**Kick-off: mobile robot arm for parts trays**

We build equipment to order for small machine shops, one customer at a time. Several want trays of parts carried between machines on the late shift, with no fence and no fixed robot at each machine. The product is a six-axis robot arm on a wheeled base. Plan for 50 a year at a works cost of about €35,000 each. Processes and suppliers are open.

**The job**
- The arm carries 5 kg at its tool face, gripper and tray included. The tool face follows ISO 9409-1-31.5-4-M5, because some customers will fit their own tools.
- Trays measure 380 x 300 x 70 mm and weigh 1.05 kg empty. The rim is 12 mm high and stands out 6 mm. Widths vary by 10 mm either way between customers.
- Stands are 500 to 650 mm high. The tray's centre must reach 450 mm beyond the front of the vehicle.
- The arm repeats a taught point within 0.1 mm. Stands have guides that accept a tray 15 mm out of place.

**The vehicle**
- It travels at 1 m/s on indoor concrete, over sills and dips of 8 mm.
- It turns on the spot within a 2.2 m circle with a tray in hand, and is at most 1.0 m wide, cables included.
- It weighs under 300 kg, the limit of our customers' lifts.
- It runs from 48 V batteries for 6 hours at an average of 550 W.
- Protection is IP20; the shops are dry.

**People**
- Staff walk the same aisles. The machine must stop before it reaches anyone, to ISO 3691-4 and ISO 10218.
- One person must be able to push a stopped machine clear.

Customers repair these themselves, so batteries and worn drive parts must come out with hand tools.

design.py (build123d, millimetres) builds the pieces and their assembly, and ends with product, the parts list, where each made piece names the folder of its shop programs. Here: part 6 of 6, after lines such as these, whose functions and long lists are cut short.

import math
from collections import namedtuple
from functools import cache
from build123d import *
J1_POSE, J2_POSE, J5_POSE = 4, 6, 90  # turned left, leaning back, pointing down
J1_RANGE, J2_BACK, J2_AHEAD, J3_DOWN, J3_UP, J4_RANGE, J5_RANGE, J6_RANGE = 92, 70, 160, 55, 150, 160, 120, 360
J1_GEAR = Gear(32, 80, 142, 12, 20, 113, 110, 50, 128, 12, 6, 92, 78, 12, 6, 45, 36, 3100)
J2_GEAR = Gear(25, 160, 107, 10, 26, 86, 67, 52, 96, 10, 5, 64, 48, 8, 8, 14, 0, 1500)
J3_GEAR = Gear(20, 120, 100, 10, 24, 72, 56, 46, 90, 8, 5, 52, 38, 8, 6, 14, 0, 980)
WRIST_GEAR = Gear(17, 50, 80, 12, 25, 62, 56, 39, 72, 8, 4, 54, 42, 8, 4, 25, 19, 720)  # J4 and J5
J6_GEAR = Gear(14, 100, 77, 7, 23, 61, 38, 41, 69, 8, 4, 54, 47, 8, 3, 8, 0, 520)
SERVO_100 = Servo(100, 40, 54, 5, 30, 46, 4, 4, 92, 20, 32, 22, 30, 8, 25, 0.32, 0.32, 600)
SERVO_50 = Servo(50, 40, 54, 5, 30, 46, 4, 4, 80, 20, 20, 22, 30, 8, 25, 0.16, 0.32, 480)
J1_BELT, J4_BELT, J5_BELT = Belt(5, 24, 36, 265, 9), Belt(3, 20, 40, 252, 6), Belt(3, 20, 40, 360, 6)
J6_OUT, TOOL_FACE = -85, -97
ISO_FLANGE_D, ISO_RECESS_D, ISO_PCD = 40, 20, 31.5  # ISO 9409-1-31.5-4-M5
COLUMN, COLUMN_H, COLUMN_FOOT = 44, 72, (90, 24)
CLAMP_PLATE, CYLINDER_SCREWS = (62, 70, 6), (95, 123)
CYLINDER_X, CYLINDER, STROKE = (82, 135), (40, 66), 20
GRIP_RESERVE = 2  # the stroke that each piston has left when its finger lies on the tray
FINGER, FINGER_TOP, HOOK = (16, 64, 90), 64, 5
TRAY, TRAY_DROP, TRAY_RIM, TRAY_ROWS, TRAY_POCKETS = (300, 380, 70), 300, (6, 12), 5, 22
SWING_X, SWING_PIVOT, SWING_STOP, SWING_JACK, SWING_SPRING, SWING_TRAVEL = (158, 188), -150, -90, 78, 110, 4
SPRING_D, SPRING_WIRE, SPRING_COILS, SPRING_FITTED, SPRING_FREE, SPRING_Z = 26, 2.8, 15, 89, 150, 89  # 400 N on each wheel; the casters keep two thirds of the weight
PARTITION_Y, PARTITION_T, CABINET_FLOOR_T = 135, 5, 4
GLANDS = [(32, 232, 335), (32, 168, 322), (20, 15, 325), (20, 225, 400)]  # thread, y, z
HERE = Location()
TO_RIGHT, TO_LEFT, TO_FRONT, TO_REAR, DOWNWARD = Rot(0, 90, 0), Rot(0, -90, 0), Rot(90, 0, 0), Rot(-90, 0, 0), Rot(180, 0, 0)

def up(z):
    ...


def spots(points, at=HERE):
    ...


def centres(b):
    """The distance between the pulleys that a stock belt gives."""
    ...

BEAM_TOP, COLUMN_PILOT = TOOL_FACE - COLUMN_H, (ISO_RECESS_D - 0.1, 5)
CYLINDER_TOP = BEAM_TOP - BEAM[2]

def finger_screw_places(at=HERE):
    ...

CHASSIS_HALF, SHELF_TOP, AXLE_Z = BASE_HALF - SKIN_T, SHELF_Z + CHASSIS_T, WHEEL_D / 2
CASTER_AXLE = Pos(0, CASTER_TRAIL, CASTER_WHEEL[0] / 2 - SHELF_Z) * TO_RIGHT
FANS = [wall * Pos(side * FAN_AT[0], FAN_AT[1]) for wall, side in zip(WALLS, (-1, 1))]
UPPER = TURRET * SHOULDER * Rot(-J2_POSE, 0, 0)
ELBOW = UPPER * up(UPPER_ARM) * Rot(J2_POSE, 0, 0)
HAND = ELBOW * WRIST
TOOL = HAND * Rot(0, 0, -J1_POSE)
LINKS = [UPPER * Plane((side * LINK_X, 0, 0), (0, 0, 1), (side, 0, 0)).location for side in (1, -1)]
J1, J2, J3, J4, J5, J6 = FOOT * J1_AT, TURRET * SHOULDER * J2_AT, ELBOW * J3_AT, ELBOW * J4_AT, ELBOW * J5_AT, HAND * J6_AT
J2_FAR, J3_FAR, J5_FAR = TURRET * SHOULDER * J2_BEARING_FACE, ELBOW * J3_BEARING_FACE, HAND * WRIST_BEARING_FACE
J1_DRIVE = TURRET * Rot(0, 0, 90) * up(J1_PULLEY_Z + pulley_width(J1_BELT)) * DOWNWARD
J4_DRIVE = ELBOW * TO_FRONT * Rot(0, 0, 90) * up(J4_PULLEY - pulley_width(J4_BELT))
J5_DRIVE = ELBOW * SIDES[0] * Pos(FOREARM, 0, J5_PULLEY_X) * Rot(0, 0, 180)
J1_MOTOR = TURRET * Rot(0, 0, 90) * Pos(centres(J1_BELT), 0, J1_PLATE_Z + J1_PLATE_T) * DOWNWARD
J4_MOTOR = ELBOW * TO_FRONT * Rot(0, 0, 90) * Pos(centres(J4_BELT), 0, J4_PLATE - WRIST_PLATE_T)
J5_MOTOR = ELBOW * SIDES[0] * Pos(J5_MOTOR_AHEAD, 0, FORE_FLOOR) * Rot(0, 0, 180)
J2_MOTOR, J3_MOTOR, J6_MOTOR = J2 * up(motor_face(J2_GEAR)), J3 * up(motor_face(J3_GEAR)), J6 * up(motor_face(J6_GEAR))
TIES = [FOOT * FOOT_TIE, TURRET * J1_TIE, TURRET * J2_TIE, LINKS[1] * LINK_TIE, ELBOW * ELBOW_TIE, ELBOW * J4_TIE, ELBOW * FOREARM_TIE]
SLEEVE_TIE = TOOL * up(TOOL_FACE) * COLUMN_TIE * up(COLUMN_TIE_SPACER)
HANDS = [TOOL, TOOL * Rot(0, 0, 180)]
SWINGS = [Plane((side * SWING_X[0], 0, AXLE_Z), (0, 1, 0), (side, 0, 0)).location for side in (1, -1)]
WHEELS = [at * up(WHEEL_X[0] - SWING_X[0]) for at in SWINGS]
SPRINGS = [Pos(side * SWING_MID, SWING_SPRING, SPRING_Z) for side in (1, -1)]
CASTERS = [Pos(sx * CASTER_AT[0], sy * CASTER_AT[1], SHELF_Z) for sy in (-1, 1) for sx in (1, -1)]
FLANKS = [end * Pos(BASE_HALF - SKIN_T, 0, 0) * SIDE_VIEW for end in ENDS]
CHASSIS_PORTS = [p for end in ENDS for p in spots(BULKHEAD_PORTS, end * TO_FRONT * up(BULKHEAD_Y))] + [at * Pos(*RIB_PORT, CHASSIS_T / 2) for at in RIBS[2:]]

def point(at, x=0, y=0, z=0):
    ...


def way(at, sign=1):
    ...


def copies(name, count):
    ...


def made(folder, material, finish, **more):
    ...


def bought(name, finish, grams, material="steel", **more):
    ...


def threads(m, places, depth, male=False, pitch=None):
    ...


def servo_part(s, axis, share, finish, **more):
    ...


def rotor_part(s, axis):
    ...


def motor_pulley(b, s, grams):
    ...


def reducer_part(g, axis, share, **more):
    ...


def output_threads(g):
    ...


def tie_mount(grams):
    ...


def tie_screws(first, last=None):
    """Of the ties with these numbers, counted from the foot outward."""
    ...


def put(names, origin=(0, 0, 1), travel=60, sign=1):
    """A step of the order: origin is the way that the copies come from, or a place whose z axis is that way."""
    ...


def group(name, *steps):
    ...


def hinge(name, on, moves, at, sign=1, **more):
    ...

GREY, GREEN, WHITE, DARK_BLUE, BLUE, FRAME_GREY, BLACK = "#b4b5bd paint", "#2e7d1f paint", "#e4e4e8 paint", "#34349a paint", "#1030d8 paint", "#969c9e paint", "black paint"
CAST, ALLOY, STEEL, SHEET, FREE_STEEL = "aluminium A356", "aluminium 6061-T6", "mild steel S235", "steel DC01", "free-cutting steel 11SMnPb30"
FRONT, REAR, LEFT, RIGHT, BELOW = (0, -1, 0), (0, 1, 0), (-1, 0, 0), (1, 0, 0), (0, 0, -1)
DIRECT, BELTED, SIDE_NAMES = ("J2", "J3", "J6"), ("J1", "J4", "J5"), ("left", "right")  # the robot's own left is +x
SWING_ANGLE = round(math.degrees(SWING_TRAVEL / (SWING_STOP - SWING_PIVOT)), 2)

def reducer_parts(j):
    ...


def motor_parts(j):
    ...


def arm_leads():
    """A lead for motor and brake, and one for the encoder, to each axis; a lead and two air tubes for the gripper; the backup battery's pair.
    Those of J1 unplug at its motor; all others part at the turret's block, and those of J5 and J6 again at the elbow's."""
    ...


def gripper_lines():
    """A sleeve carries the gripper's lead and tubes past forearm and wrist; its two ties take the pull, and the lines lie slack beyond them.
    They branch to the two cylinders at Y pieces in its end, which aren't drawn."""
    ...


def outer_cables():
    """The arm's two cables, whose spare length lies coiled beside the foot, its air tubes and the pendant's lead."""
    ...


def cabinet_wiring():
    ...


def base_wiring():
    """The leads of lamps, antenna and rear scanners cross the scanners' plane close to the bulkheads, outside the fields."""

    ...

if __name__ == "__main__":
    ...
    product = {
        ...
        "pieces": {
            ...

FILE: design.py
            "J3 stop buffer": bought("urethane buffer 12 x 13, 95 Shore A", "black rubber", 1.7, "TPU"),
            "J4 circular spline": reducer_part(WRIST_GEAR, "J4", 0.35),
            "J4 output bearing": reducer_part(WRIST_GEAR, "J4", 0.2),
            "J4 flexspline": reducer_part(WRIST_GEAR, "J4", 0.33, threads=output_threads(WRIST_GEAR)),
            "J4 wave generator": reducer_part(WRIST_GEAR, "J4", 0.12),
            "J4 case screw": {"bought": "ISO4762 M4x20", "finish": "blackened steel"},
            "J4 stop pin": bought("hardened oversize dowel pin 5.025 x 12", "steel", 2, "bearing steel 100Cr6"),
            "J4 stop buffer": bought("urethane buffer sleeve 5 x 8 x 4", "black rubber", 0.2, "TPU"),
            "J4 motor plate": made("j4_motor_plate", STEEL, "zinc steel"),
            "J4 plate screw with thread lock": {"bought": "ISO4762 M4x10", "finish": "blackened steel"},
            "J4 stator": servo_part(SERVO_100, "J4", 0.55, BLACK),
            "J4 rotor": rotor_part(SERVO_100, "J4"),
            "J4 brake": servo_part(SERVO_100, "J4", 0.23, "aluminium"),
            "J4 encoder": servo_part(SERVO_100, "J4", 0.05, "red plastic"),
            "J4 motor screw": {"bought": "ISO4762 M4x10", "finish": "blackened steel"},
            "J4 driven pulley": bought("timing pulley HTD 3M, 40 teeth, no flanges, bore with two flats", "aluminium", 16, "aluminium"),
            "J4 motor pulley": motor_pulley(J4_BELT, SERVO_100, 9),
            "J4 set screw": {"bought": "ISO4026 M3x4", "finish": "blackened steel"},
            "J4 belt": bought("toothed belt HTD 252-3M-6, 3 mm pitch", "black rubber", 5, "rubber"),
            "Tool cable gland": bought("cable gland M12 x 1.5, nickel plated", "chrome", 12, "brass", threads=threads(12, [HERE], 5.4, True, 1.5)),
            "Sleeve bracket": made("sleeve_bracket", SHEET, GREY),
            "Sleeve cable tie": bought("cable tie 4.8 x 120", "black plastic", 0.7, "PA6", flexible=True),
            "Elbow air union": bought("push-in bulkhead union M9 x 0.75, 4 mm tube", "chrome", 7, "brass", threads=threads(9, [HERE], 11, True, 0.75)),
            "Elbow union nut": bought("thin nut M9 x 0.75", "chrome", 1, "brass", threads=threads(9, [up(3)], 3, False, 0.75)),
            "Elbow cover": made("elbow_cover", "PA12", GREY),
            "Elbow cover screw": {"bought": "ISO4762 M3x10", "finish": "blackened steel"},
            "Forearm": made("forearm", CAST, GREY),
            "J4 cable guard": made("j4_cable_guard", "PA12", "white plastic"),
            "J4 output screw": {"bought": "ISO4762 M4x16", "finish": "blackened steel"},
            "Port plug": bought("snap-in blanking plug 60, polyethylene", "dark grey plastic", 9, "LDPE"),
            "J5 circular spline": reducer_part(WRIST_GEAR, "J5", 0.35),
            "J5 output bearing": reducer_part(WRIST_GEAR, "J5", 0.2),
            "J5 flexspline": reducer_part(WRIST_GEAR, "J5", 0.33, threads=output_threads(WRIST_GEAR)),
            "J5 wave generator": reducer_part(WRIST_GEAR, "J5", 0.12),
            "J5 case screw": {"bought": "ISO4762 M4x20", "finish": "blackened steel"},
            "J5 motor plate": made("j5_motor_plate", STEEL, "zinc steel"),
            "J5 plate screw with thread lock": {"bought": "ISO4762 M4x10", "finish": "blackened steel"},
            "J5 stator": servo_part(SERVO_100, "J5", 0.55, BLACK),
            "J5 rotor": rotor_part(SERVO_100, "J5"),
            "J5 brake": servo_part(SERVO_100, "J5", 0.23, "aluminium"),
            "J5 encoder": servo_part(SERVO_100, "J5", 0.05, "red plastic"),
            "J5 motor screw": {"bought": "ISO4762 M4x10", "finish": "blackened steel"},
            "J5 driven pulley": bought("timing pulley HTD 3M, 40 teeth, no flanges, bore with two flats", "aluminium", 16, "aluminium"),
            "J5 motor pulley": motor_pulley(J5_BELT, SERVO_100, 9),
            "J5 set screw": {"bought": "ISO4026 M3x4", "finish": "blackened steel"},
            "J5 belt": bought("toothed belt HTD 360-3M-6, 3 mm pitch", "black rubber", 5, "rubber"),
            "J5 bearing outer ring": bought("ball bearing 6809-2RS", "steel", 20),
            "J5 bearing inner ring": bought("ball bearing 6809-2RS", "steel", 20),
            "Wrist trunnion": made("wrist_trunnion", "steel C45", "blackened steel"),
            "Wrist trunnion screw": {"bought": "ISO4762 M4x12", "finish": "blackened steel"},
            "Forearm cover": made("forearm_cover", "PA12", GREEN),
            "Forearm cover screw": {"bought": "ISO4762 M3x10", "finish": "blackened steel"},
            "Wrist housing": made("wrist_housing", ALLOY, GREY),
            "J5 output screw": {"bought": "ISO4762 M4x12", "finish": "blackened steel"},
            "J6 circular spline": reducer_part(J6_GEAR, "J6", 0.35),
            "J6 output bearing": reducer_part(J6_GEAR, "J6", 0.2),
            "J6 flexspline": reducer_part(J6_GEAR, "J6", 0.33, threads=output_threads(J6_GEAR)),
            "J6 wave generator": reducer_part(J6_GEAR, "J6", 0.12),
            "J6 end screw with thread lock": {"bought": "ISO7380 M3x10"},
            "J6 motor flange": made("j6_motor_flange", ALLOY, "aluminium"),
            "J6 O-ring": {"bought": "ORING 43x1.5"},
            "J6 shaft seal": bought("shaft seal DIN 3760, 8 x 16 x 5, NBR", "black rubber", 3, "rubber NBR"),
            "J6 stator": servo_part(SERVO_50, "J6", 0.55, BLACK),
            "J6 rotor": rotor_part(SERVO_50, "J6"),
            "J6 brake": servo_part(SERVO_50, "J6", 0.23, "aluminium"),
            "J6 encoder": servo_part(SERVO_50, "J6", 0.05, "red plastic"),
            "J6 motor screw": {"bought": "ISO4762 M4x12", "finish": "blackened steel"},
            "J6 case screw": {"bought": "ISO4762 M4x20", "finish": "blackened steel"},
            "Wrist cap": made("wrist_cap", "PA12", GREY),
            "Wrist cap screw": {"bought": "ISO4762 M3x10", "finish": "blackened steel"},
            "Tool flange": made("tool_flange", "stainless steel 303", "stainless steel"),
            "J6 output screw": {"bought": "ISO4762 M3x10", "finish": "blackened steel"},
            "Turret harness bracket": made("turret_bracket", STEEL, "zinc steel"),
            "Elbow harness bracket": made("elbow_bracket", STEEL, "zinc steel"),
            "Harness bracket screw": {"bought": "ISO4762 M4x10", "finish": "blackened steel"},
            "Foot harness tie": tie_mount(2.5),
            "Turret harness tie": tie_mount(2.5),
            "Link harness tie": tie_mount(2.5),
            "Elbow harness tie": tie_mount(2.5),
            "J4 harness tie": tie_mount(2),
            "Forearm harness tie": tie_mount(2),
            "Tie screw": {"bought": "ISO10642 M4x8"},
            "Turret connector block": bought("holder with 16 coded push-pull connectors, 9 mm plugs, 7 ways 250 V 3 A or for 4 mm tube", "black plastic", 190, "PA6"),
            "Elbow connector block": bought("holder with 4 coded push-pull connectors, 9 mm plugs, 7 ways 250 V 3 A", "black plastic", 50, "PA6"),
            "Connector block screw": {"bought": "ISO4762 M4x8", "finish": "blackened steel"},
            "Wrist harness bracket": made("wrist_bracket", SHEET, "zinc steel"),
            "Wrist bracket screw": {"bought": "ISO7380 M3x6"},
            "Wrist cable tie": bought("cable tie 4.8 x 120, its tail cut off", "black plastic", 0.3, "PA6", flexible=True),
            "Gripper sleeve tie": tie_mount(2.2),
            "Sleeve tie spacer": bought("steel spacer 4.3 x 8 x 20", "zinc steel", 5.6),
            "Sleeve tie screw": {"bought": "ISO10642 M4x30"},
            "Tool dowel": {"bought": "ISO2338 5x12"},
            "Gripper column": made("gripper_column", ALLOY, "aluminium"),
            "Gripper beam": made("gripper_beam", ALLOY, "#a09c80 paint"),
            "Gripper screw": {"bought": "ISO4762 M5x90", "finish": "blackened steel"},
            "Clamp plate": made("clamp_plate", ALLOY, "#cfcdb4 paint"),
            "Cylinder body": bought("guided air cylinder bore 20 x stroke 20, 5 bar, with piloted check valve, long end plate and reed switches for open and for fully shut", "aluminium", 290, "aluminium", threads=threads(6, spots([(x, 0) for x in CYLINDER_SCREWS]), 7)),
            "Cylinder slide": bought("guided air cylinder bore 20 x stroke 20, 5 bar, with piloted check valve, long end plate and reed switches for open and for fully shut", "steel", 130, threads=threads(5, finger_screw_places(Pos(TRAY[0] / 2, 0, -FINGER_TOP)), 10)),
            "Cylinder screw": {"bought": "ISO4762 M6x22", "finish": "blackened steel"},
            "Finger": made("finger", "phenolic laminate", "#c4a068 plastic"),
            "Finger pad": bought("self-adhesive rubber strip 3 x 15 x 60, NBR 60 Shore A", "black rubber", 3.4, "rubber NBR"),
            "Finger screw": {"bought": "ISO4762 M5x16", "finish": "blackened steel"},
            "Tray": bought("parts tray 380 x 300 x 70 with five combs", "#c6c8b4 plastic", 1050, "PP", prop=True),
        },
        "bodies": {
            "base": ["Floor pan-1"],
            "left swing arm": ["Swing arm-1", "Swing bush-1", "Swing bush-2", "Wheel motor-1", "Wheel motor screw-1", "Wheel motor screw-2", "Wheel motor screw-3",
                "Wheel motor screw-4", "Wheel motor plate-1", *copies("Wheel motor plate screw", 8)[:4], "Jack screw-1", "Jack screw nut-1"],
            "right swing arm": ["Swing arm-2", "Swing bush-3", "Swing bush-4", "Wheel motor-2", "Wheel motor screw-5", "Wheel motor screw-6", "Wheel motor screw-7",
                "Wheel motor screw-8", "Wheel motor plate-2", *copies("Wheel motor plate screw", 8)[4:], "Jack screw-2", "Jack screw nut-2"],
            "left wheel": ["Wheel motor shaft-1", "Wheel hub-1", "Tyre-1", "Wheel washer-1", "Wheel screw with thread lock-1"],
            "right wheel": ["Wheel motor shaft-2", "Wheel hub-2", "Tyre-2", "Wheel washer-2", "Wheel screw with thread lock-2"],
            "caster fork 1": ["Caster fork-1"],
            "caster fork 2": ["Caster fork-2"],
            "caster fork 3": ["Caster fork-3"],
            "caster fork 4": ["Caster fork-4"],
            "caster wheel 1": ["Caster wheel-1"],
            "caster wheel 2": ["Caster wheel-2"],
            "caster wheel 3": ["Caster wheel-3"],
            "caster wheel 4": ["Caster wheel-4"],
            "turret": ["J1 flexspline-1", "Turret ring-1", *copies("J1 output screw", 12), *copies("J1 motor spacer", 4), "J1 motor plate-1",
                *copies("J1 plate screw", 4), "J1 stator-1", "J1 brake-1", "J1 encoder-1", *copies("J1 motor screw", 4), "J1 belt-1", "Turret-1",
                *copies("Drum screw", 4), "Turret lid-1", *copies("Lid screw", 4), "J2 circular spline-1", "J2 output bearing-1", "J2 motor flange-1", "J2 O-ring-1",
                "J2 shaft seal-1", "J2 stator-1", "J2 brake-1", "J2 encoder-1", *copies("J2 motor screw", 4), *copies("J2 case screw", 10), "J2 snap ring-1",
                "J2 bearing outer ring-1", "Turret harness bracket-1", *copies("Harness bracket screw", 2), *copies("Turret harness tie", 2), *tie_screws(2, 3),
                "Turret connector block-1", *copies("Connector block screw", 2)],
            "J1 input": ["J1 wave generator-1", "J1 driven pulley-1"],
            "J1 motor": ["J1 rotor-1", "J1 motor pulley-1", "J1 set screw-1"],
            "upper arm": ["J2 flexspline-1", "Drive link-1", *copies("J2 output screw", 8), *copies("J3 output screw", 8), "Link cover-1", "Link cover screw-1",
                "Link cover screw-2", "Link cover screw-3", "Link cover screw-4", "J3 flexspline-1"],
            "J2 motor": ["J2 wave generator-1", "J2 rotor-1", "J2 end screw with thread lock-1"],
            "cable link": ["J2 bearing inner ring-1", "Cable link-1", *copies("Link trunnion", 2), *copies("Link trunnion screw", 12), "Link cover-2", "Link cover screw-5",
                "Link cover screw-6", "Link cover screw-7", "Link cover screw-8", "J3 bearing inner ring-1", *copies("Trunnion liner", 2), *copies("J2 stop buffer", 2),
                *copies("J3 stop buffer", 2), "Link harness tie-1", *tie_screws(4)],
            "elbow": ["Elbow housing-1", "J3 circular spline-1", "J3 output bearing-1", "J3 motor flange-1", "J3 O-ring-1", "J3 shaft seal-1", "J3 stator-1", "J3 brake-1",
                "J3 encoder-1", *copies("J3 motor screw", 4), *copies("J3 case screw", 8), "J3 snap ring-1", "J3 bearing outer ring-1",
                "Elbow harness tie-1", "J4 circular spline-1", "J4 output bearing-1", *copies("J4 case screw", 8), "J4 stop pin-1", "J4 stop buffer-1",
                "J4 motor plate-1", *copies("J4 plate screw with thread lock", 2), "J4 stator-1", "J4 brake-1", "J4 encoder-1", *copies("J4 motor screw", 4),
                "J4 belt-1", "Tool cable gland-1", *copies("Elbow air union", 2), *copies("Elbow union nut", 2), "Elbow cover-1", *copies("Elbow cover screw", 5),
                "Elbow harness bracket-1", *copies("Harness bracket screw", 4)[2:], "J4 harness tie-1", *tie_screws(5, 6), "Elbow connector block-1",
                *copies("Connector block screw", 4)[2:], "Sleeve bracket-1", "Sleeve cable tie-1"],
            "J3 motor": ["J3 wave generator-1", "J3 rotor-1", "J3 end screw with thread lock-1"],
            "forearm": ["J4 flexspline-1", "Forearm-1", "J4 cable guard-1", *copies("J4 output screw", 8), "Port plug-1", "J5 circular spline-1", "J5 output bearing-1",
                *copies("J5 case screw", 8), "J5 motor plate-1", *copies("J5 plate screw with thread lock", 4), "J5 stator-1", "J5 brake-1", "J5 encoder-1",
                *copies("J5 motor screw", 4), "J5 belt-1", "J5 bearing inner ring-1", "Wrist trunnion-1", *copies("Wrist trunnion screw", 4),
                *copies("Forearm cover", 2), *copies("Forearm cover screw", 8), "Forearm harness tie-1", *tie_screws(7)],
            "J4 input": ["J4 wave generator-1", "J4 driven pulley-1"],
            "J4 motor": ["J4 rotor-1", "J4 motor pulley-1", "J4 set screw-1"],
            "wrist": ["J5 flexspline-1", "J5 bearing outer ring-1", "Wrist housing-1", *copies("J5 output screw", 8), "J6 circular spline-1", "J6 output bearing-1",
                "J6 motor flange-1", "J6 O-ring-1", "J6 shaft seal-1", "J6 stator-1", "J6 brake-1", "J6 encoder-1", *copies("J6 motor screw", 4),
                *copies("J6 case screw", 8), "Wrist cap-1", *copies("Wrist cap screw", 4), "Wrist harness bracket-1", *copies("Wrist bracket screw", 2), "Wrist cable tie-1"],
            "J5 input": ["J5 wave generator-1", "J5 driven pulley-1"],
            "J5 motor": ["J5 rotor-1", "J5 motor pulley-1", "J5 set screw-1"],
            "gripper": ["J6 flexspline-1", "Tool flange-1", *copies("J6 output screw", 8), "Tool dowel-1", "Gripper column-1", "Gripper beam-1", *copies("Gripper screw", 4),
                *copies("Clamp plate", 2), *copies("Cylinder body", 2), *copies("Cylinder screw", 4), "Gripper sleeve tie-1", *copies("Sleeve tie spacer", 2), *copies("Sleeve tie screw", 2), "Tray-1"],
            "J6 motor": ["J6 wave generator-1", "J6 rotor-1", "J6 end screw with thread lock-1"],
            "left finger": ["Cylinder slide-1", "Finger-1", "Finger pad-1", "Finger screw-1", "Finger screw-2"],
            "right finger": ["Cylinder slide-2", "Finger-2", "Finger pad-2", "Finger screw-3", "Finger screw-4"],
        },
        "joins": [
            *[[a, b, "weld"] for a, b in [  # MIG stitch welds, and tacks on the nuts
                ("Bulkhead-1", "Floor pan-1"), ("Bulkhead-2", "Floor pan-1"), *[(cheek, other) for cheek in copies("Swing cheek", 4) for other in ("Floor pan-1", "Bulkhead-1")],
                *[(nut, f"Caster shelf-{k // 8 + 1}") for k, nut in enumerate(copies("Caster nut", 16))], *[(nut, f"Bulkhead-{k % 2 + 1}") for k, nut in enumerate(copies("Deck nut", 4))],
                *[(nut, f"Cabinet tube-{k % 2 + 1}") for k, nut in enumerate(copies("Cabinet nut", 4))], *[(nut, "Rear frame-1") for nut in copies("Back panel nut", 6)], *[(nut, "Front frame-1") for nut in copies("Front panel nut", 5)],
                ("Caster shelf-1", "Bulkhead-1"), ("Caster shelf-2", "Bulkhead-2"),
                *[(f"Shelf rib-{k}", other) for k in (1, 2, 3, 4) for other in ("Floor pan-1", f"Caster shelf-{(k + 1) // 2}")],
                *[(f"Deck post-{k}", f"Caster shelf-{(k + 1) // 2}") for k in (1, 2, 3, 4)],
                *[(tube, "Deck-1") for tube in copies("Arm tube", 2) + copies("Cabinet tube", 2)], *[("Foot plate-1", tube) for tube in copies("Arm tube", 2)],
                *[("Battery box end-1", wall) for wall in ("Battery box-1", "Battery box back-1")], ("Battery box back-1", "Battery box-1"), ("Battery shelf-1", "Deck-1"),
                *[(guide, "Battery shelf-1") for guide in copies("Battery guide", 2)], *[(nut, "Cabinet hood-1") for nut in copies("Side hatch nut", 4)],
                *[(plate, "Cabinet hood-1") for plate in ("Cabinet floor-1", "Partition-1", "Front frame-1", "Rear frame-1")], ("Partition-1", "Cabinet floor-1")]],
            *[[f"Window insert-{k}", f"Slot window-{window}", "press"] for k, window in enumerate((1, 2, 2, 1), 1)],
            *[[f"Lamp lens-{k}", f"Slot window-{(k + 1) // 2}", "glue"] for k in (1, 2, 3, 4)],
            *[[duct, "Partition-1", "glue"] for duct in copies("Upright duct", 2) + ["Level duct-1"]],  # by their own adhesive tape
            *[[f"Rubbing strip-{k}", f"Skirt-{k}", "glue"] for k in (1, 2)],
            *[[device, "Mounting rail-1", "clamp"] for device in ["Residual current breaker-1"] + copies("Drive breaker", 6) + copies("Contactor", 2) + ["Safety relay-1", "Safety extension-1", "Speed monitor-1"]],
            ["Terminal block-1", "Rear rail-1", "clamp"], ["Sleeve cable tie-1", "Sleeve bracket-1", "tie"], ["Wrist cable tie-1", "Wrist harness bracket-1", "tie"],
            *[[f"Swing bush-{k}", f"Swing arm-{(k + 1) // 2}", "press"] for k in (1, 2, 3, 4)],
            *[[dowel, "Foot plate-1", "press"] for dowel in copies("Foot dowel", 2)],
            *[[a + "-1", b + "-1", "press"] for a, b in [
                ("J1 stop pin", "Foot"), ("J4 stop pin", "Elbow housing"), ("Tool dowel", "Gripper column"), *[(f"{j} stop buffer", f"{j} stop pin") for j in ("J1", "J4")],
                *[(f"{j} shaft seal", f"{j} motor flange") for j in DIRECT], ("J5 bearing inner ring", "Wrist trunnion")]],
            ["J2 bearing inner ring-1", "Link trunnion-1", "press"], ["J3 bearing inner ring-1", "Link trunnion-2", "press"],
            *[[a + "-1", b + "-1", "glue"] for a, b in [
                *[(f"{j} driven pulley", f"{j} wave generator") for j in BELTED], ("J4 cable guard", "Forearm")]],
            *[[buffer, "Cable link-1", "glue"] for buffer in copies("J2 stop buffer", 2) + copies("J3 stop buffer", 2)],
            *[[f"{a}-{k}", f"{b}-{k}", "glue"] for a, b in (("Trunnion liner", "Link trunnion"), ("Finger pad", "Finger")) for k in (1, 2)],
            ["J2 snap ring-1", "Turret-1", "snap"], ["J3 snap ring-1", "Elbow housing-1", "snap"], ["Port plug-1", "Forearm-1", "snap"], ["Antenna-1", "Slot window-1", "glue"],
            ["Pendant case-1", "Cabinet hood-1", "rests"],
        ],
        "joints": [
            # The ranges are each axis's own. Within them the controller also keeps the arm off the base, the cabinet and itself.
            # With this gripper's sleeve on, its tool setting holds J4 to 30 degrees either way, J5 between level and 30 past straight down, and J6 to 90 either way
            hinge("J1", "base", "turret", J1, range=[-J1_RANGE - J1_POSE, J1_RANGE - J1_POSE]),
            hinge("J2", "turret", "upper arm", UPPER * TO_RIGHT, range=[J2_POSE - J2_BACK, J2_POSE + J2_AHEAD]),
            hinge("J2 far side", "turret", "cable link", UPPER * TO_RIGHT, range=[J2_POSE - J2_BACK, J2_POSE + J2_AHEAD]),
            hinge("J3", "upper arm", "elbow", ELBOW * TO_LEFT, range=[J2_POSE - J3_DOWN, J2_POSE + J3_UP]),
            hinge("J4", "elbow", "forearm", J4, range=[-J4_RANGE, J4_RANGE]),
            hinge("J5", "forearm", "wrist", HAND * TO_RIGHT, range=[-J5_RANGE - J5_POSE, J5_RANGE - J5_POSE]),
            hinge("J6", "wrist", "gripper", J6, range=[-J6_RANGE, J6_RANGE]),
            *[hinge(f"{j} motor", body, f"{j} motor", at) for j, body, at in [
                ("J1", "turret", J1_MOTOR), ("J2", "turret", J2_MOTOR), ("J3", "elbow", J3_MOTOR), ("J4", "elbow", J4_MOTOR), ("J5", "forearm", J5_MOTOR), ("J6", "wrist", J6_MOTOR)]],
            *[hinge(f"{j} input", body, f"{j} input", at) for j, body, at in [("J1", "turret", J1_DRIVE), ("J4", "elbow", J4_DRIVE), ("J5", "forearm", J5_DRIVE)]],
            *[{"name": f"{side} finger", "type": "slide", "on": "gripper", "moves": f"{side} finger", "at": point(at, CYLINDER_X[1], 0, CYLINDER_TOP - CYLINDER[1] / 2), "axis": way(at * TO_RIGHT),
               "range": [-GRIP_RESERVE, STROKE - GRIP_RESERVE]} for side, at in zip(SIDE_NAMES, HANDS)],
            *[hinge(f"{side} suspension", "base", f"{side} swing arm", Pos(at.position.X, SWING_PIVOT, AXLE_Z) * TO_RIGHT, range=[-SWING_ANGLE, SWING_ANGLE])
              for side, at in zip(SIDE_NAMES, SPRINGS)],  # each wheel rises 10 mm on a sill, and drops 10 mm into a dip or at a ramp's foot
            *[hinge(f"{side} wheel", f"{side} swing arm", f"{side} wheel", Pos(at.position) * TO_RIGHT) for side, at in zip(SIDE_NAMES, WHEELS)],
            *[hinge(f"caster swivel {k}", "base", f"caster fork {k}", at) for k, at in enumerate(CASTERS, 1)],
            *[hinge(f"caster wheel {k}", f"caster fork {k}", f"caster wheel {k}", at * CASTER_AXLE) for k, at in enumerate(CASTERS, 1)],
        ],
        "loops": [{"between": ["cable link", "elbow"], "at": point(J3_FAR), "axis": way(J3_FAR)}],
        "stops": [
            *[{"joint": f"{side} suspension", "at": end, "between": [f"Swing arm-{k}", f"Swing pin-{2 * k}"]} for k, side in enumerate(SIDE_NAMES, 1) for end in (-SWING_ANGLE, SWING_ANGLE)],
            *[{"joint": f"{side} finger", "at": end, "between": [f"Cylinder slide-{k}", f"Cylinder body-{k}"]} for k, side in enumerate(SIDE_NAMES, 1) for end in (-GRIP_RESERVE, STROKE - GRIP_RESERVE)],
        ],
        "couples": [
            *[{"follows": f"{j} {'input' if j in BELTED else 'motor'}", "drive": j, "ratio": ratio, "between": [f"{j} wave generator-1", f"{j} flexspline-1"], "unit": True}
              for j, ratio in [("J1", J1_GEAR.ratio + 1),  # its motor rides on the output, which adds a turn
                               ("J2", -J2_GEAR.ratio), ("J3", -J3_GEAR.ratio), ("J4", -WRIST_GEAR.ratio), ("J5", -WRIST_GEAR.ratio), ("J6", -J6_GEAR.ratio)]],
            *[{"follows": f"{j} motor", "drive": f"{j} input", "between": [f"{j} motor pulley-1", f"{j} driven pulley-1"], "belt": f"{j} belt-1"} for j in BELTED],
        ],
        "springs": [{"copy": f"Wheel spring-{k}", "from": [f"{side} swing arm", point(at)], "to": ["base", point(at, z=SPRING_FITTED)]} for k, (side, at) in enumerate(zip(SIDE_NAMES, SPRINGS), 1)],
        # The peaks are for a stop. In work the controller ramps J1 and J2 so that the tyres don't skid and all casters keep load
        "drives": [
            *[{"joint": j, "by": [f"{j} stator-1", f"{j} rotor-1"], "rated": rated, "peak": peak, "speed": speed, "brake": True} for j, rated, peak, speed in [
                ("J1", 110, 300, 225), ("J2", 140, 229, 200), ("J3", 60, 113, 270), ("J4", 21, 44, 320), ("J5", 21, 44, 320), ("J6", 9, 28, 324)]],
            *[{"joint": f"{side} wheel", "by": [f"Wheel motor-{k}", f"Wheel motor shaft-{k}"], "rated": 22, "peak": 60, "speed": 860, "brake": True} for k, side in enumerate(SIDE_NAMES, 1)],
            *[{"joint": f"{side} finger", "by": [f"Cylinder body-{k}", f"Cylinder slide-{k}"], "rated": 115, "peak": 130, "speed": 40} for k, side in enumerate(SIDE_NAMES, 1)],
        ],
        "tools": [{"on": "Tool flange-1", "at": point(TOOL, z=TOOL_FACE), "payload_kg": 5}],
        "rolls": {"along": [0, -1, 0], "wheels": [["left wheel", "Tyre-1"], ["right wheel", "Tyre-2"], *[[f"caster wheel {k}", f"Caster wheel-{k}"] for k in (1, 2, 3, 4)]]},
        "tolerances": {
            "Tool flange": {"general": "ISO 2768-mK", "datums": [[ISO_FLANGE_D / 2 - 2, 2, J6_OUT - TOOL_FACE], [0, ISO_RECESS_D / 2, J6_OUT - TOOL_FACE - 3]],
                            "features": [{"at": [ISO_PCD / 2, 0, J6_OUT - TOOL_FACE - 3], "d": 5, "size": "H7", "position": 0.03}]},
            "Gripper column": {"general": "ISO 2768-mK", "datums": [[0, COLUMN / 2 - 2, 0], [0, COLUMN_PILOT[0] / 2, 2]],
                               "features": [{"at": [ISO_PCD / 2, 0, -3], "d": 5, "size": "H7", "position": 0.03}]},
            "together": [["Foot", "Foot plate"]],  # the dowel holes are reamed through both, once J1 is set square
        },
        "spec": {"grams": 242000, "volts": 48, "watts": 550, "run_hours": 6, "ip": 20},  # the mass is an estimate

        # Rails
        #   48 V, 63 A: arm battery (60 Ah), its socket, main fuse, the isolator's first pole, to the inverter and the 24 V converter, all in 10 mm2; black returns to the battery.
        #   230 V, 8.7 A: inverter, residual current breaker, two contactors in series, one 6 A breaker for each of the six servo drives (9 A peak); blue neutral from drive to drive.
        #   24 V, 20 A, ahead of the contactors: converter, in 2.5 mm2, to the controller with its pendant and to the fused terminals: safety relay with the arm's brakes 6 A,
        #     control supply of the six servo drives 4 A, each fan 1 A, compressor 5 A through the tank's pressure switch, wheel brake button 2 A.
        #   48 V, 40 A: base battery (20 Ah, fused inside), the isolator's second pole, to the wheel driver, whose 24 V, 5 A output feeds computer, scanners and lamps.
        #   The isolator breaks both batteries' plus leads; its auxiliary contact also enables them, and they precharge inverter and driver. Each reports its charge to the computer by CAN.
        #   Charging, 20 A at most, in 4 mm2: the contacts under the base and the inlet on the cabinet go to both charge ports, which are fused and pass current only inward,
        #     so the contacts are dead and neither battery feeds the other.
        #   Earth: from the screw on the partition to the inverter, the drives, the back panel and the terminal strip; a core of the power cable earths socket, foot and motors.
        # Safety circuit, in two channels: safety relay, extension and speed monitor; no computer or controller lies in it
        #   Inputs, 16 of 20: the three scanners' OSSD pairs 6, the three emergency stop buttons in series 2, the pendant's enabling switch 2, mode switch 2, start button 1,
        #     both contactors' mirror contacts in series 1, brake release switch 1, wheel brake button 1. The speed monitor reads both wheel encoders.
        #   Outputs, 11 of 12: quick stop of the arm and of the wheels 2, the brake board's supply 1 (1.9 A), safe torque off of the servo drives with the contactors' coils 2,
        #     safe torque off of the wheel driver 2, the scanners' field choice 4.
        #   Start: the drives are awake on their control supply, and none of their contacts lies in the coil circuit. With the stops out and the mirror loop closed,
        #     the start button pulls in the contactors and lifts safe torque off; the brakes open once the motors hold. After any stop button, or a change of mode, it must be pressed again.
        #   Stop (SS1): the drives ramp down first, the brakes close on motors at rest, and torque goes last; the relay's timers do the last two whatever the drives do.
        #     Arm: ramp 0.5 s (J1 80 N m at most, under the 87 at which the tyres slip), brakes at 0.6 s, torque and contactors off at 0.7 s.
        #     Wheels: ramp 1.2 m/s2 (the tyres grip to 1.67), so 1.0 s and 0.6 m from full speed; brakes at 1.1 s, torque off at 1.2 s.
        #   Fields, chosen by the wheels' monitored speed and direction: 1.6 m ahead of the prow, or 1.1 m astern, in travel; 0.2 m to dock or turn on the spot, with base and tray under 0.3 m/s;
        #     3.8 m round J1 at standstill. To be cut round the station that is served, it needs a field for each station, which is still to be settled. The arm has torque only at standstill; its brakes hold it in travel.
        #     The controller lets the base go only with the arm in its carrying pose, in which the tray lies within the base's width and 0.5 m ahead of the prow.
        #   Teach: the arm moves only while the enabling switch is held, and at 250 mm/s at most; the wheels have no torque. Automatic: the fields guard, and the enabling switch is idle.
        #   To free a trapped person, the brake release switch has the brake board fed while it is held, and the pendant chooses the axis.
        #   The wheel brake button takes the wheels' torque off and frees their brakes while it is held, from the arm's battery, so that the robot can be pushed clear.
        #   A tripped breaker faults its drive, which reports it on the bus; the controller then stops the other axes.
        # Drivers and inputs
        #   J1 to J6 motors (8.4 A peak at most): servo drives 1 to 6; screened red leads (4 x 0.5 mm2 to J3, then 4 x 0.25) by terminal strip, power cable, power socket and connector blocks.
        #   J1 to J6 brakes (24 V, 0.3 A): brake board outputs 1 to 6, switched by the controller; a pair in each motor's red lead.
        #   J1 to J6 encoders: their servo drives; screened white leads by terminal strip, signal cable, signal socket and connector blocks, backed by the battery in the foot.
        #   Gripper: the valve's two coils on brake board outputs 7 and 8, and two air tubes; its reed switches go to the controller by the thin black lead. Both fully shut means no tray.
        #   Wheel motors (25 A peak) and brakes: the wheel driver's two channels, black leads; their encoders by the white leads, looped through to the speed monitor.
        #   Scanners: black leads to the computer for supply and maps; yellow ones to the safety relay and its extension, for OSSD pair and field choice. Lamps: grey two-core leads from the computer.
        # The cores of a lead are drawn as one sheath, which ends on its unit or socket without the small plug or ferrule
        "cables": arm_leads() + gripper_lines() + outer_cables() + cabinet_wiring() + base_wiring(),
        # Each belt hangs on its motor's pulley and slides onto the driven one with the motor set, which is then drawn out along its slots
        # The leads go in with their plugs on, and meet at the connector blocks; to change the belt of J1 or J4, they are unplugged there and the belt is passed over their ends
        # Inside the cabinet, what is listed together goes in one after the other. The arm battery goes in last, and comes out behind side hatch and door
        "order": [
            group("chassis", {"put": ["Floor pan-1"]}, put(copies("Shelf rib", 4), travel=200), put(copies("Bulkhead", 2), travel=200), put(copies("Swing cheek", 4), travel=180), put(copies("Deck nut", 4), BELOW, 20),
                  put(["Caster shelf-1"], FRONT, 250), put(["Caster shelf-2"], REAR, 250), put(copies("Deck post", 4) + copies("Caster nut", 16), travel=120)),
            {"put": ["@chassis"]}, *[put([grommet], at, 12) for grommet, at in zip(copies("Chassis grommet", 12), CHASSIS_PORTS)],
            *[put([f"Caster plate-{k}", f"Caster fork-{k}", f"Caster wheel-{k}"], BELOW, 120) for k in (1, 2, 3, 4)], put(copies("Caster screw", 16), BELOW, 20),
            *[step for k, at in enumerate(SWINGS, 1) for step in [
                group(f"wheel motor set {k}", {"put": [f"Wheel motor plate-{k}"]}, put([f"Wheel motor-{k}", f"Wheel motor shaft-{k}"], at, 80, -1), put(copies("Wheel motor screw", 8)[4 * k - 4:4 * k], at, 25)),
                group(f"wheel drive {k}", {"put": [f"Swing arm-{k}"]}, put([f"Swing bush-{2 * k - 1}"], at, 20, -1), put([f"Swing bush-{2 * k}"], at, 20),
                      put([f"@wheel motor set {k}"], at, 200), put(copies("Wheel motor plate screw", 8)[4 * k - 4:4 * k], at, 25),
                      put([f"Wheel hub-{k}", f"Tyre-{k}"], at, 50), put([f"Wheel washer-{k}"], at, 20), put([f"Wheel screw with thread lock-{k}"], at, 30),
                      put([f"Jack screw nut-{k}"], travel=20), put([f"Jack screw-{k}"], travel=60)),
                put([f"Spring bolt jam nut-{k}"], travel=200), put([f"@wheel drive {k}"], travel=220),
                put(copies("Swing pin", 4)[2 * k - 2:2 * k], at, 50, -1), put(copies("Swing pin clip", 4)[2 * k - 2:2 * k], FRONT, 14)]],
            put(copies("Wheel spring", 2), travel=130), put(copies("Spring cap", 2), travel=80), put(copies("Spring bolt", 2), travel=190), put(copies("Spring bolt nut", 2), BELOW, 20),
            group("charge contacts", {"put": ["Charge block-1"]}, put(copies("Charge contact", 2), BELOW, 20), put(copies("Contact screw", 4), travel=20)),
            put(["@charge contacts"], BELOW, 30), put(copies("Charge block screw", 2), BELOW, 20),
            group("front hatch", {"put": ["Floor hatch-1"]}, put(["Wheel driver-1", "Navigation computer-1"]), put(copies("Base unit screw", 12)[:8], travel=80)),
            group("rear hatch", {"put": ["Floor hatch-2"]}, put(["Base battery-1"]), put(copies("Base unit screw", 12)[8:], travel=180)),
            put(["@front hatch"], BELOW, 100), put(["@rear hatch"], BELOW, 190), put(copies("Hatch screw", 16), BELOW, 20),
            put(copies("Scanner spacer", 3), travel=110), put(["Safety scanner-1"], travel=120), put(copies("Scanner screw", 3), travel=110),
            *[step for k, (out, back) in enumerate([(FRONT, REAR), (REAR, FRONT)], 1) for step in [
                group(f"window {k}", {"put": [f"Slot window-{k}"]}, put([f"Window insert-{k}"], RIGHT, 10), put([f"Window insert-{5 - k}"], LEFT, 10),
                      put(copies("Lamp lens", 4)[2 * k - 2:2 * k], back, 20), put(copies("Lamp board", 4)[2 * k - 2:2 * k], back, 20), put(copies("Lamp screw", 8)[4 * k - 4:4 * k], back, 20)),
                put([f"@window {k}"], out, 220), put([f"Skirt-{k}"], out, 450), put([f"Rubbing strip-{k}"], out, 80)]],
            put(["Antenna-1"], travel=30),
            *[step for k, flank in enumerate(FLANKS, 1) for step in [
                put(copies("Skirt screw", 8)[4 * k - 4:4 * k], flank, 20), put([f"Side panel-{k}"], flank, 30),
                put(copies("Panel screw", 8)[4 * k - 4:4 * k], flank, 20), put(copies("Tongue screw", 4)[2 * k - 2:2 * k], flank, 20)]],
            group("deck frame", {"put": ["Deck-1"]}, put(copies("Arm tube", 2) + copies("Cabinet tube", 2)), put(copies("Cabinet nut", 4)[:2], LEFT, 40), put(copies("Cabinet nut", 4)[2:], RIGHT, 40), put(["Foot plate-1"]),
                  put(["Battery shelf-1"]), put(copies("Battery guide", 2)), put(copies("Deck grommet", 3), BELOW, 20)),
            put(["@deck frame"]), put(copies("Deck screw", 8), travel=90), put(copies("Foot dowel", 2), travel=25),
            put(["Battery socket-1"]), put(copies("Battery socket screw", 2), travel=70),
            group("battery box", {"put": ["Battery box-1"]}, put(["Battery box back-1"], REAR, 20), put(["Battery box end-1"], LEFT, 20), put(["Box grommet-1"], REAR, 20)),
            put(["@battery box"], travel=280), put(copies("Battery box screw", 3), travel=20),
            group("switchgear", {"put": ["Mounting rail-1"]}, put(["Residual current breaker-1", "Residual current toggle-1"], RIGHT, 400),
                  *[put([f"Drive breaker-{k}", f"Breaker toggle-{k}"], RIGHT, 400) for k in range(1, 7)],
                  *[put([device], RIGHT, 200) for device in copies("Contactor", 2) + ["Safety relay-1", "Safety extension-1", "Speed monitor-1"]]),
            group("terminals", {"put": ["Rear rail-1"]}, put(["Terminal block-1"], RIGHT, 80)),
            group("rear frame", {"put": ["Rear frame-1"]}, put(copies("Back panel nut", 6), FRONT, 10)),
            group("front frame", {"put": ["Front frame-1"]}, put(copies("Front panel nut", 5), REAR, 10)),
            group("cabinet shell", {"put": ["Cabinet hood-1"]}, put(["Partition-1"], BELOW, 500), put(["Cabinet floor-1"], BELOW, 20), put(["@front frame"], FRONT, 20), put(["@rear frame"], REAR, 20),
                  put(copies("Partition grommet", 6), FRONT, 20), put(copies("Side hatch nut", 4), LEFT, 20), put(["Floor grommet-1"], travel=20),
                  put(copies("Flank scanner spacer", 6), BELOW, 20), put(copies("Safety scanner", 3)[1:], BELOW, 20), put(copies("Flank scanner screw", 6), BELOW, 90)),
            put(["@cabinet shell"], travel=260), {"put": copies("Cabinet bolt", 4), "path": [[0, 0, 45], [0, 250, 0]]},
            {"put": ["Isolator body-1"], "path": [[40, 0, 0], [0, -150, 0]]}, put(["Isolator plate-1", "Isolator knob-1"], LEFT, 30), put(copies("Isolator screw", 4), LEFT, 30),
            *[step for k, at in enumerate(FANS, 1) for step in [
                group(f"fan {k}", {"put": [f"Cooling fan-{k}"]}, put([f"Inner fan guard-{k}"], at, 20, -1), put(copies("Inner guard screw", 8)[4 * k - 4:4 * k], at, 20, -1)),
                {"put": [f"@fan {k}"], "path": [[-35 * v for v in way(at)], [0, 200, 0]]}, put([f"Fan grille-{k}"], at, 20), put(copies("Fan screw", 8)[4 * k - 4:4 * k], at, 25)]],
            put(copies("Large gland", 2) + copies("Small gland", 2), LEFT, 30),
            *[{"put": [nut], "path": [[30, 0, 0], [0, 0, 40], [15, 0, 0], [0, -100 if y < PARTITION_Y else 260, 0]]} for nut, (_, y, _) in zip(copies("Large gland nut", 2) + copies("Small gland nut", 2), GLANDS)],
            put(["Fixed emergency stop-1", "Brake release switch-1"], RIGHT, 50),
            {"put": copies("Panel device nut", 2), "path": [[-45, 0, 0], [0, -100, 0]]},
            {"put": ["Upright duct-2"], "path": [[0, -5, 0], [-40, 0, 0], [0, -200, 0]]}, put(["@switchgear"], FRONT, 200), put(copies("Rail screw", 2), FRONT, 200),
            put(["Upright duct-1", "Level duct-1"], FRONT, 200),
            put(["Arm controller-1", *copies("Controller plug", 4)], FRONT, 200), put(["Power supply-1"], FRONT, 200), put(copies("Front unit screw", 6), FRONT, 200),
            {"put": ["Inverter-1", "Compressor-1", "Arm terminal strip-1"], "path": [[0, 0, 30], [0, 250, 0]]}, {"put": copies("Floor unit screw", 10), "path": [[0, 0, 130], [0, 250, 0]]},
            put(copies("Servo drive", 6) + ["Air tank-1", "Gripper valve-1", "Main fuse-1"], REAR, 250), put(copies("Rear unit screw", 20), REAR, 250),
            put(copies("Board spacer", 4), REAR, 250), put(["Brake board-1"], REAR, 250), put(copies("Board screw", 4), REAR, 250),
            put(["Charging inlet-1"], RIGHT, 50), {"put": ["Panel device nut-3"], "path": [[-45, 0, 0], [0, 120, 0]]},
            put(["@terminals"], REAR, 250), put(copies("Rail screw", 4)[2:], REAR, 250), put(["Earth lug-1"], REAR, 250), put(["Earth screw-1"], REAR, 250),
            group("back panel", {"put": ["Back panel-1"]}, put(["Panel earth screw-1"], REAR, 15), put(["Earth lug-2"], FRONT, 15), put(["Panel earth nut-1"], FRONT, 15),
                  put(["Fixed emergency stop-2", "Start button-1", "Mode switch-1", "Wheel brake button-1"], REAR, 50), put(copies("Panel device nut", 7)[3:], FRONT, 50)),
            put(["@back panel"], REAR, 50), put(copies("Back panel screw", 6), REAR, 20),
            group("front panel", {"put": ["Front panel-1"]}, put(["Panel grommet-1"], FRONT, 20)),
            put(["@front panel"], FRONT, 50), put(copies("Front panel screw", 5), FRONT, 20),

            *[group(f"{j} module", {"put": [f"{j} motor flange-1"]}, put([f"{j} shaft seal-1"], at, 20, -1), put(motor_parts(j), at, 50, -1), put(copies(f"{j} motor screw", 4), at, 25, -1),
                    put(reducer_parts(j)[3:], at, 25), put([f"{j} end screw with thread lock-1"], at, 20), put([f"{j} O-ring-1"], at, 20), put(reducer_parts(j)[:3], at, 40)) for j, at in zip(DIRECT, (J2, J3, J6))],
            *[group(f"{j} motor set", {"put": [f"{j} motor plate-1"]}, put(motor_parts(j), at, 50, -1), put(copies(f"{j} motor screw", 4), at, 20, -1), put([f"{j} motor pulley-1"], at, 30),
                    put([f"{j} set screw-1"], drive * TO_LEFT, 15), {"put": [f"{j} belt-1"], "path": [[centres(b) * v for v in way(drive * TO_RIGHT)], [30 * v for v in way(drive)]]})
              for j, at, drive, b in zip(BELTED, (J1_MOTOR, J4_MOTOR, J5_MOTOR), (J1_DRIVE, J4_DRIVE, J5_DRIVE), (J1_BELT, J4_BELT, J5_BELT))],
            *[group(f"{j} trunnion", {"put": [f"Link trunnion-{k}"]}, put([f"Trunnion liner-{k}"], at, 40, -1), put([f"{j} bearing inner ring-1", f"{j} bearing outer ring-1"], at, 35))
              for k, (j, at) in enumerate((("J2", J2_FAR), ("J3", J3_FAR)), 1)],
            *[group(f"{j} reducer", {"put": reducer_parts(j)}, put([f"{j} driven pulley-1"], at, 30, -1)) for j, at in (("J4", J4), ("J5", J5))],
            group("plug plate", {"put": ["Plug plate-1"]}, put(["Foot socket-1", "Signal socket-1"], LEFT, 30), put(copies("Socket screw", 8) + copies("Foot air union", 2), LEFT, 30), put(copies("Foot union nut", 2), RIGHT, 20),
                  put(["Encoder battery-1"], RIGHT, 20), put(copies("Encoder battery screw", 2), RIGHT, 20)),
            put(["Foot harness tie-1"], travel=20), put(tie_screws(1), travel=40),
            put(["Foot-1"]), put(copies("Foot bolt", 4), travel=40), put(["Plug gasket-1"], LEFT, 20), put(["@plug plate"], LEFT, 70), put(copies("Plug plate screw", 6), LEFT, 20),
            put(["Elbow plug-1"], LEFT, 30), put(["Signal plug-1"], LEFT, 30),
            group("J1 reducer", {"put": reducer_parts("J1")}, put(["J1 cable guard-1"], BELOW, 100), put(copies("Cable guard screw", 3), BELOW, 20)),
            put(["J1 stop pin-1"], travel=50), put(["J1 stop buffer-1"], travel=30), put(["@J1 reducer"]), put(copies("J1 case screw", 12), travel=35),
            put(["Turret ring-1"], travel=80), put(copies("J1 output screw", 12), travel=40), put(["J1 driven pulley-1"]), put(copies("J1 motor spacer", 4), travel=40),
            put(["@J1 motor set"]), put(copies("J1 plate screw", 4), travel=140),
            group("turret bracket", {"put": ["Turret harness bracket-1"]}, put(copies("Turret harness tie", 2) + ["Turret connector block-1"], TIES[1], 20), put(tie_screws(2, 3) + copies("Connector block screw", 2), TIES[1], 50)),
            put(["@turret bracket"], travel=160), put(copies("Harness bracket screw", 2), travel=160), put(["Turret-1"], travel=170), put(copies("Drum screw", 4), travel=160),
            put(["@J2 module"], J2, 200), put(copies("J2 case screw", 10), J2, 50),
            put(["@J2 trunnion"], J2_FAR, 35), put(["J2 snap ring-1"], J2_FAR, 30),
            put(["Turret lid-1"], travel=15), put(copies("Lid screw", 4), travel=20),
            group("elbow bracket", {"put": ["Elbow harness bracket-1"]}, put(["Elbow harness tie-1"], travel=20), put(tie_screws(5), travel=30),
                  put(["J4 harness tie-1", "Elbow connector block-1"], J4, 20), put(tie_screws(6) + copies("Connector block screw", 4)[2:], J4, 30)),
            group("elbow", {"put": ["Elbow housing-1"]}, put(["Sleeve bracket-1"], J4, 20), put(["Tool cable gland-1"] + copies("Elbow air union", 2), J4, 30), put(copies("Elbow union nut", 2), J4, 160, -1),
                  put(["@J4 reducer"], J4, 50), put(copies("J4 case screw", 8), J4, 30), put(["@J4 motor set"], J4, 170, -1), put(copies("J4 plate screw with thread lock", 2), J4, 140, -1),
                  put(["J4 stop pin-1"], J4, 30), put(["J4 stop buffer-1"], J4, 10),
                  put(["@J3 module"], J3, 180), put(copies("J3 case screw", 8), J3, 50),
                  {"put": ["@elbow bracket"], "path": [[-22 * v for v in way(J4)], [14 * v for v in way(ELBOW * TO_RIGHT)], [-70 * v for v in way(J4)]]},
                  put(copies("Harness bracket screw", 4)[2:], J4, 20, -1), put(["@J3 trunnion"], J3_FAR, 35), put(["J3 snap ring-1"], J3_FAR, 30)),
            put(["Drive link-1"], J2, 30), put(copies("J2 output screw", 8), J2, 35), put(["@elbow"], J3_FAR, 30), put(copies("J3 output screw", 8), J3, 40),
            put(["Link cover-1"], J2, 20), put(copies("Link cover screw", 8)[:4], J2_FAR, 300),
            group("cable link", {"put": ["Cable link-1"]}, put(copies("J2 stop buffer", 2) + copies("J3 stop buffer", 2), J2, 20), put(["Link harness tie-1"], J2_FAR, 20), put(tie_screws(4), J2_FAR, 30)),
            put(["@cable link"], J2_FAR, 30), put(copies("Link trunnion screw", 12), J2_FAR, 35),
            put(["Link cover-2"], J2_FAR, 20), {"put": copies("Link cover screw", 8)[4:], "path": [[30 * v for v in way(J2)], [0, -250, 0]]},
            group("forearm", {"put": ["Forearm-1"]}, put(["J4 cable guard-1"], J4, 50, -1)),
            put(["@forearm"], J4, 80), put(copies("J4 output screw", 8), J4, 20), put(["Port plug-1"], J4, 20),
            put(["Wrist housing-1"], J4, 120), put(["@J5 reducer"], J5, 60, -1), put(copies("J5 case screw", 8), J5, 30, -1), put(copies("J5 output screw", 8), J5, 115),
            group("wrist trunnion", {"put": ["Wrist trunnion-1"]}, put(["J5 bearing inner ring-1", "J5 bearing outer ring-1"], J5, 20, -1)),
            put(["@wrist trunnion"], J5, 40), put(copies("Wrist trunnion screw", 4), J5, 30),
            put(["@J5 motor set"], J5, 120, -1), put(copies("J5 plate screw with thread lock", 4), J5, 30, -1), put(["Forearm harness tie-1"], TIES[6], 25), put(tie_screws(7), TIES[6], 25),
            {"put": ["Wrist harness bracket-1"], "path": [[20 * v for v in way(HAND * TO_RIGHT)], [0, 0, 70]]}, put(copies("Wrist bracket screw", 2), travel=20), {"put": ["Wrist cable tie-1"], "in_place": "tied"},
            put(["@J6 module"], BELOW, 150), put(copies("J6 case screw", 8), BELOW, 40), put(["Tool flange-1"], BELOW, 20), put(copies("J6 output screw", 8), BELOW, 20),
            put(["Wrist cap-1"], travel=20), put(copies("Wrist cap screw", 4), travel=20), put(["Elbow cover-1"], J4, 30, -1), put(copies("Elbow cover screw", 5), J4, 30, -1),
            *[step for k, at in enumerate(LINKS, 1) for step in [put([f"Forearm cover-{k}"], at, 20), put(copies("Forearm cover screw", 8)[4 * k - 4:4 * k], at, 25)]],
            group("gripper column", {"put": ["Gripper column-1"]}, put(["Tool dowel-1"], travel=20),
                  put(copies("Sleeve tie spacer", 2), SLEEVE_TIE, 20), put(["Gripper sleeve tie-1"], SLEEVE_TIE, 20), put(copies("Sleeve tie screw", 2), SLEEVE_TIE, 40)),
            put(["@gripper column"], BELOW, 30), put(["Gripper beam-1"], BELOW, 20), put(copies("Gripper screw", 4), BELOW, 100),
            *[step for k, at in enumerate(HANDS, 1) for step in [
                put([f"Cylinder body-{k}", f"Cylinder slide-{k}"], BELOW, 20), put([f"Clamp plate-{k}"], travel=15), put(copies("Cylinder screw", 4)[2 * k - 2:2 * k], travel=30),
                group(f"finger {k}", {"put": [f"Finger-{k}"]}, put([f"Finger pad-{k}"], at * TO_LEFT, 15)), put([f"@finger {k}"], at * TO_RIGHT, 20), put(copies("Finger screw", 4)[2 * k - 2:2 * k], at * TO_RIGHT, 30)]],
            {"put": ["Sleeve cable tie-1"], "in_place": "tied"},
            put(["Tray-1"], FRONT, 260),  # in use the fingers open and close on its rim
            put(["Pendant case-1", "Pendant face-1", "Pendant screen-1", "Emergency stop button-1"]),
            put(["Arm battery-1"], RIGHT, 570), {"put": ["Battery box door-1"], "path": [[2, 0, 0], [0, -200, 0]]}, put(copies("Battery door screw", 6), RIGHT, 125),
            put(["Side hatch-1"], RIGHT, 20), put(copies("Side hatch screw", 4), RIGHT, 20),
        ],
        "show": [
            {"move": {"roll": 400}, "seconds": 1.5},
            {"move": {"J1": 70, "J2": 20, "J3": 20, "J6": 70}, "seconds": 1.5},
            {"move": {"J2": 45, "J3": 25, "J5": -20}, "seconds": 1},
            {"move": {"left finger": STROKE - GRIP_RESERVE, "right finger": STROKE - GRIP_RESERVE}, "seconds": 0.5},
            {"move": {"left finger": 0, "right finger": 0}, "seconds": 0.5},
            {"move": {"J1": -95, "J2": 10, "J3": 30, "J4": 12, "J5": 20, "J6": -90}, "seconds": 2},
            {"move": {"J1": 0, "J2": 0, "J3": 0, "J4": 0, "J5": 0, "J6": 0}, "seconds": 1.5},
        ],
    }
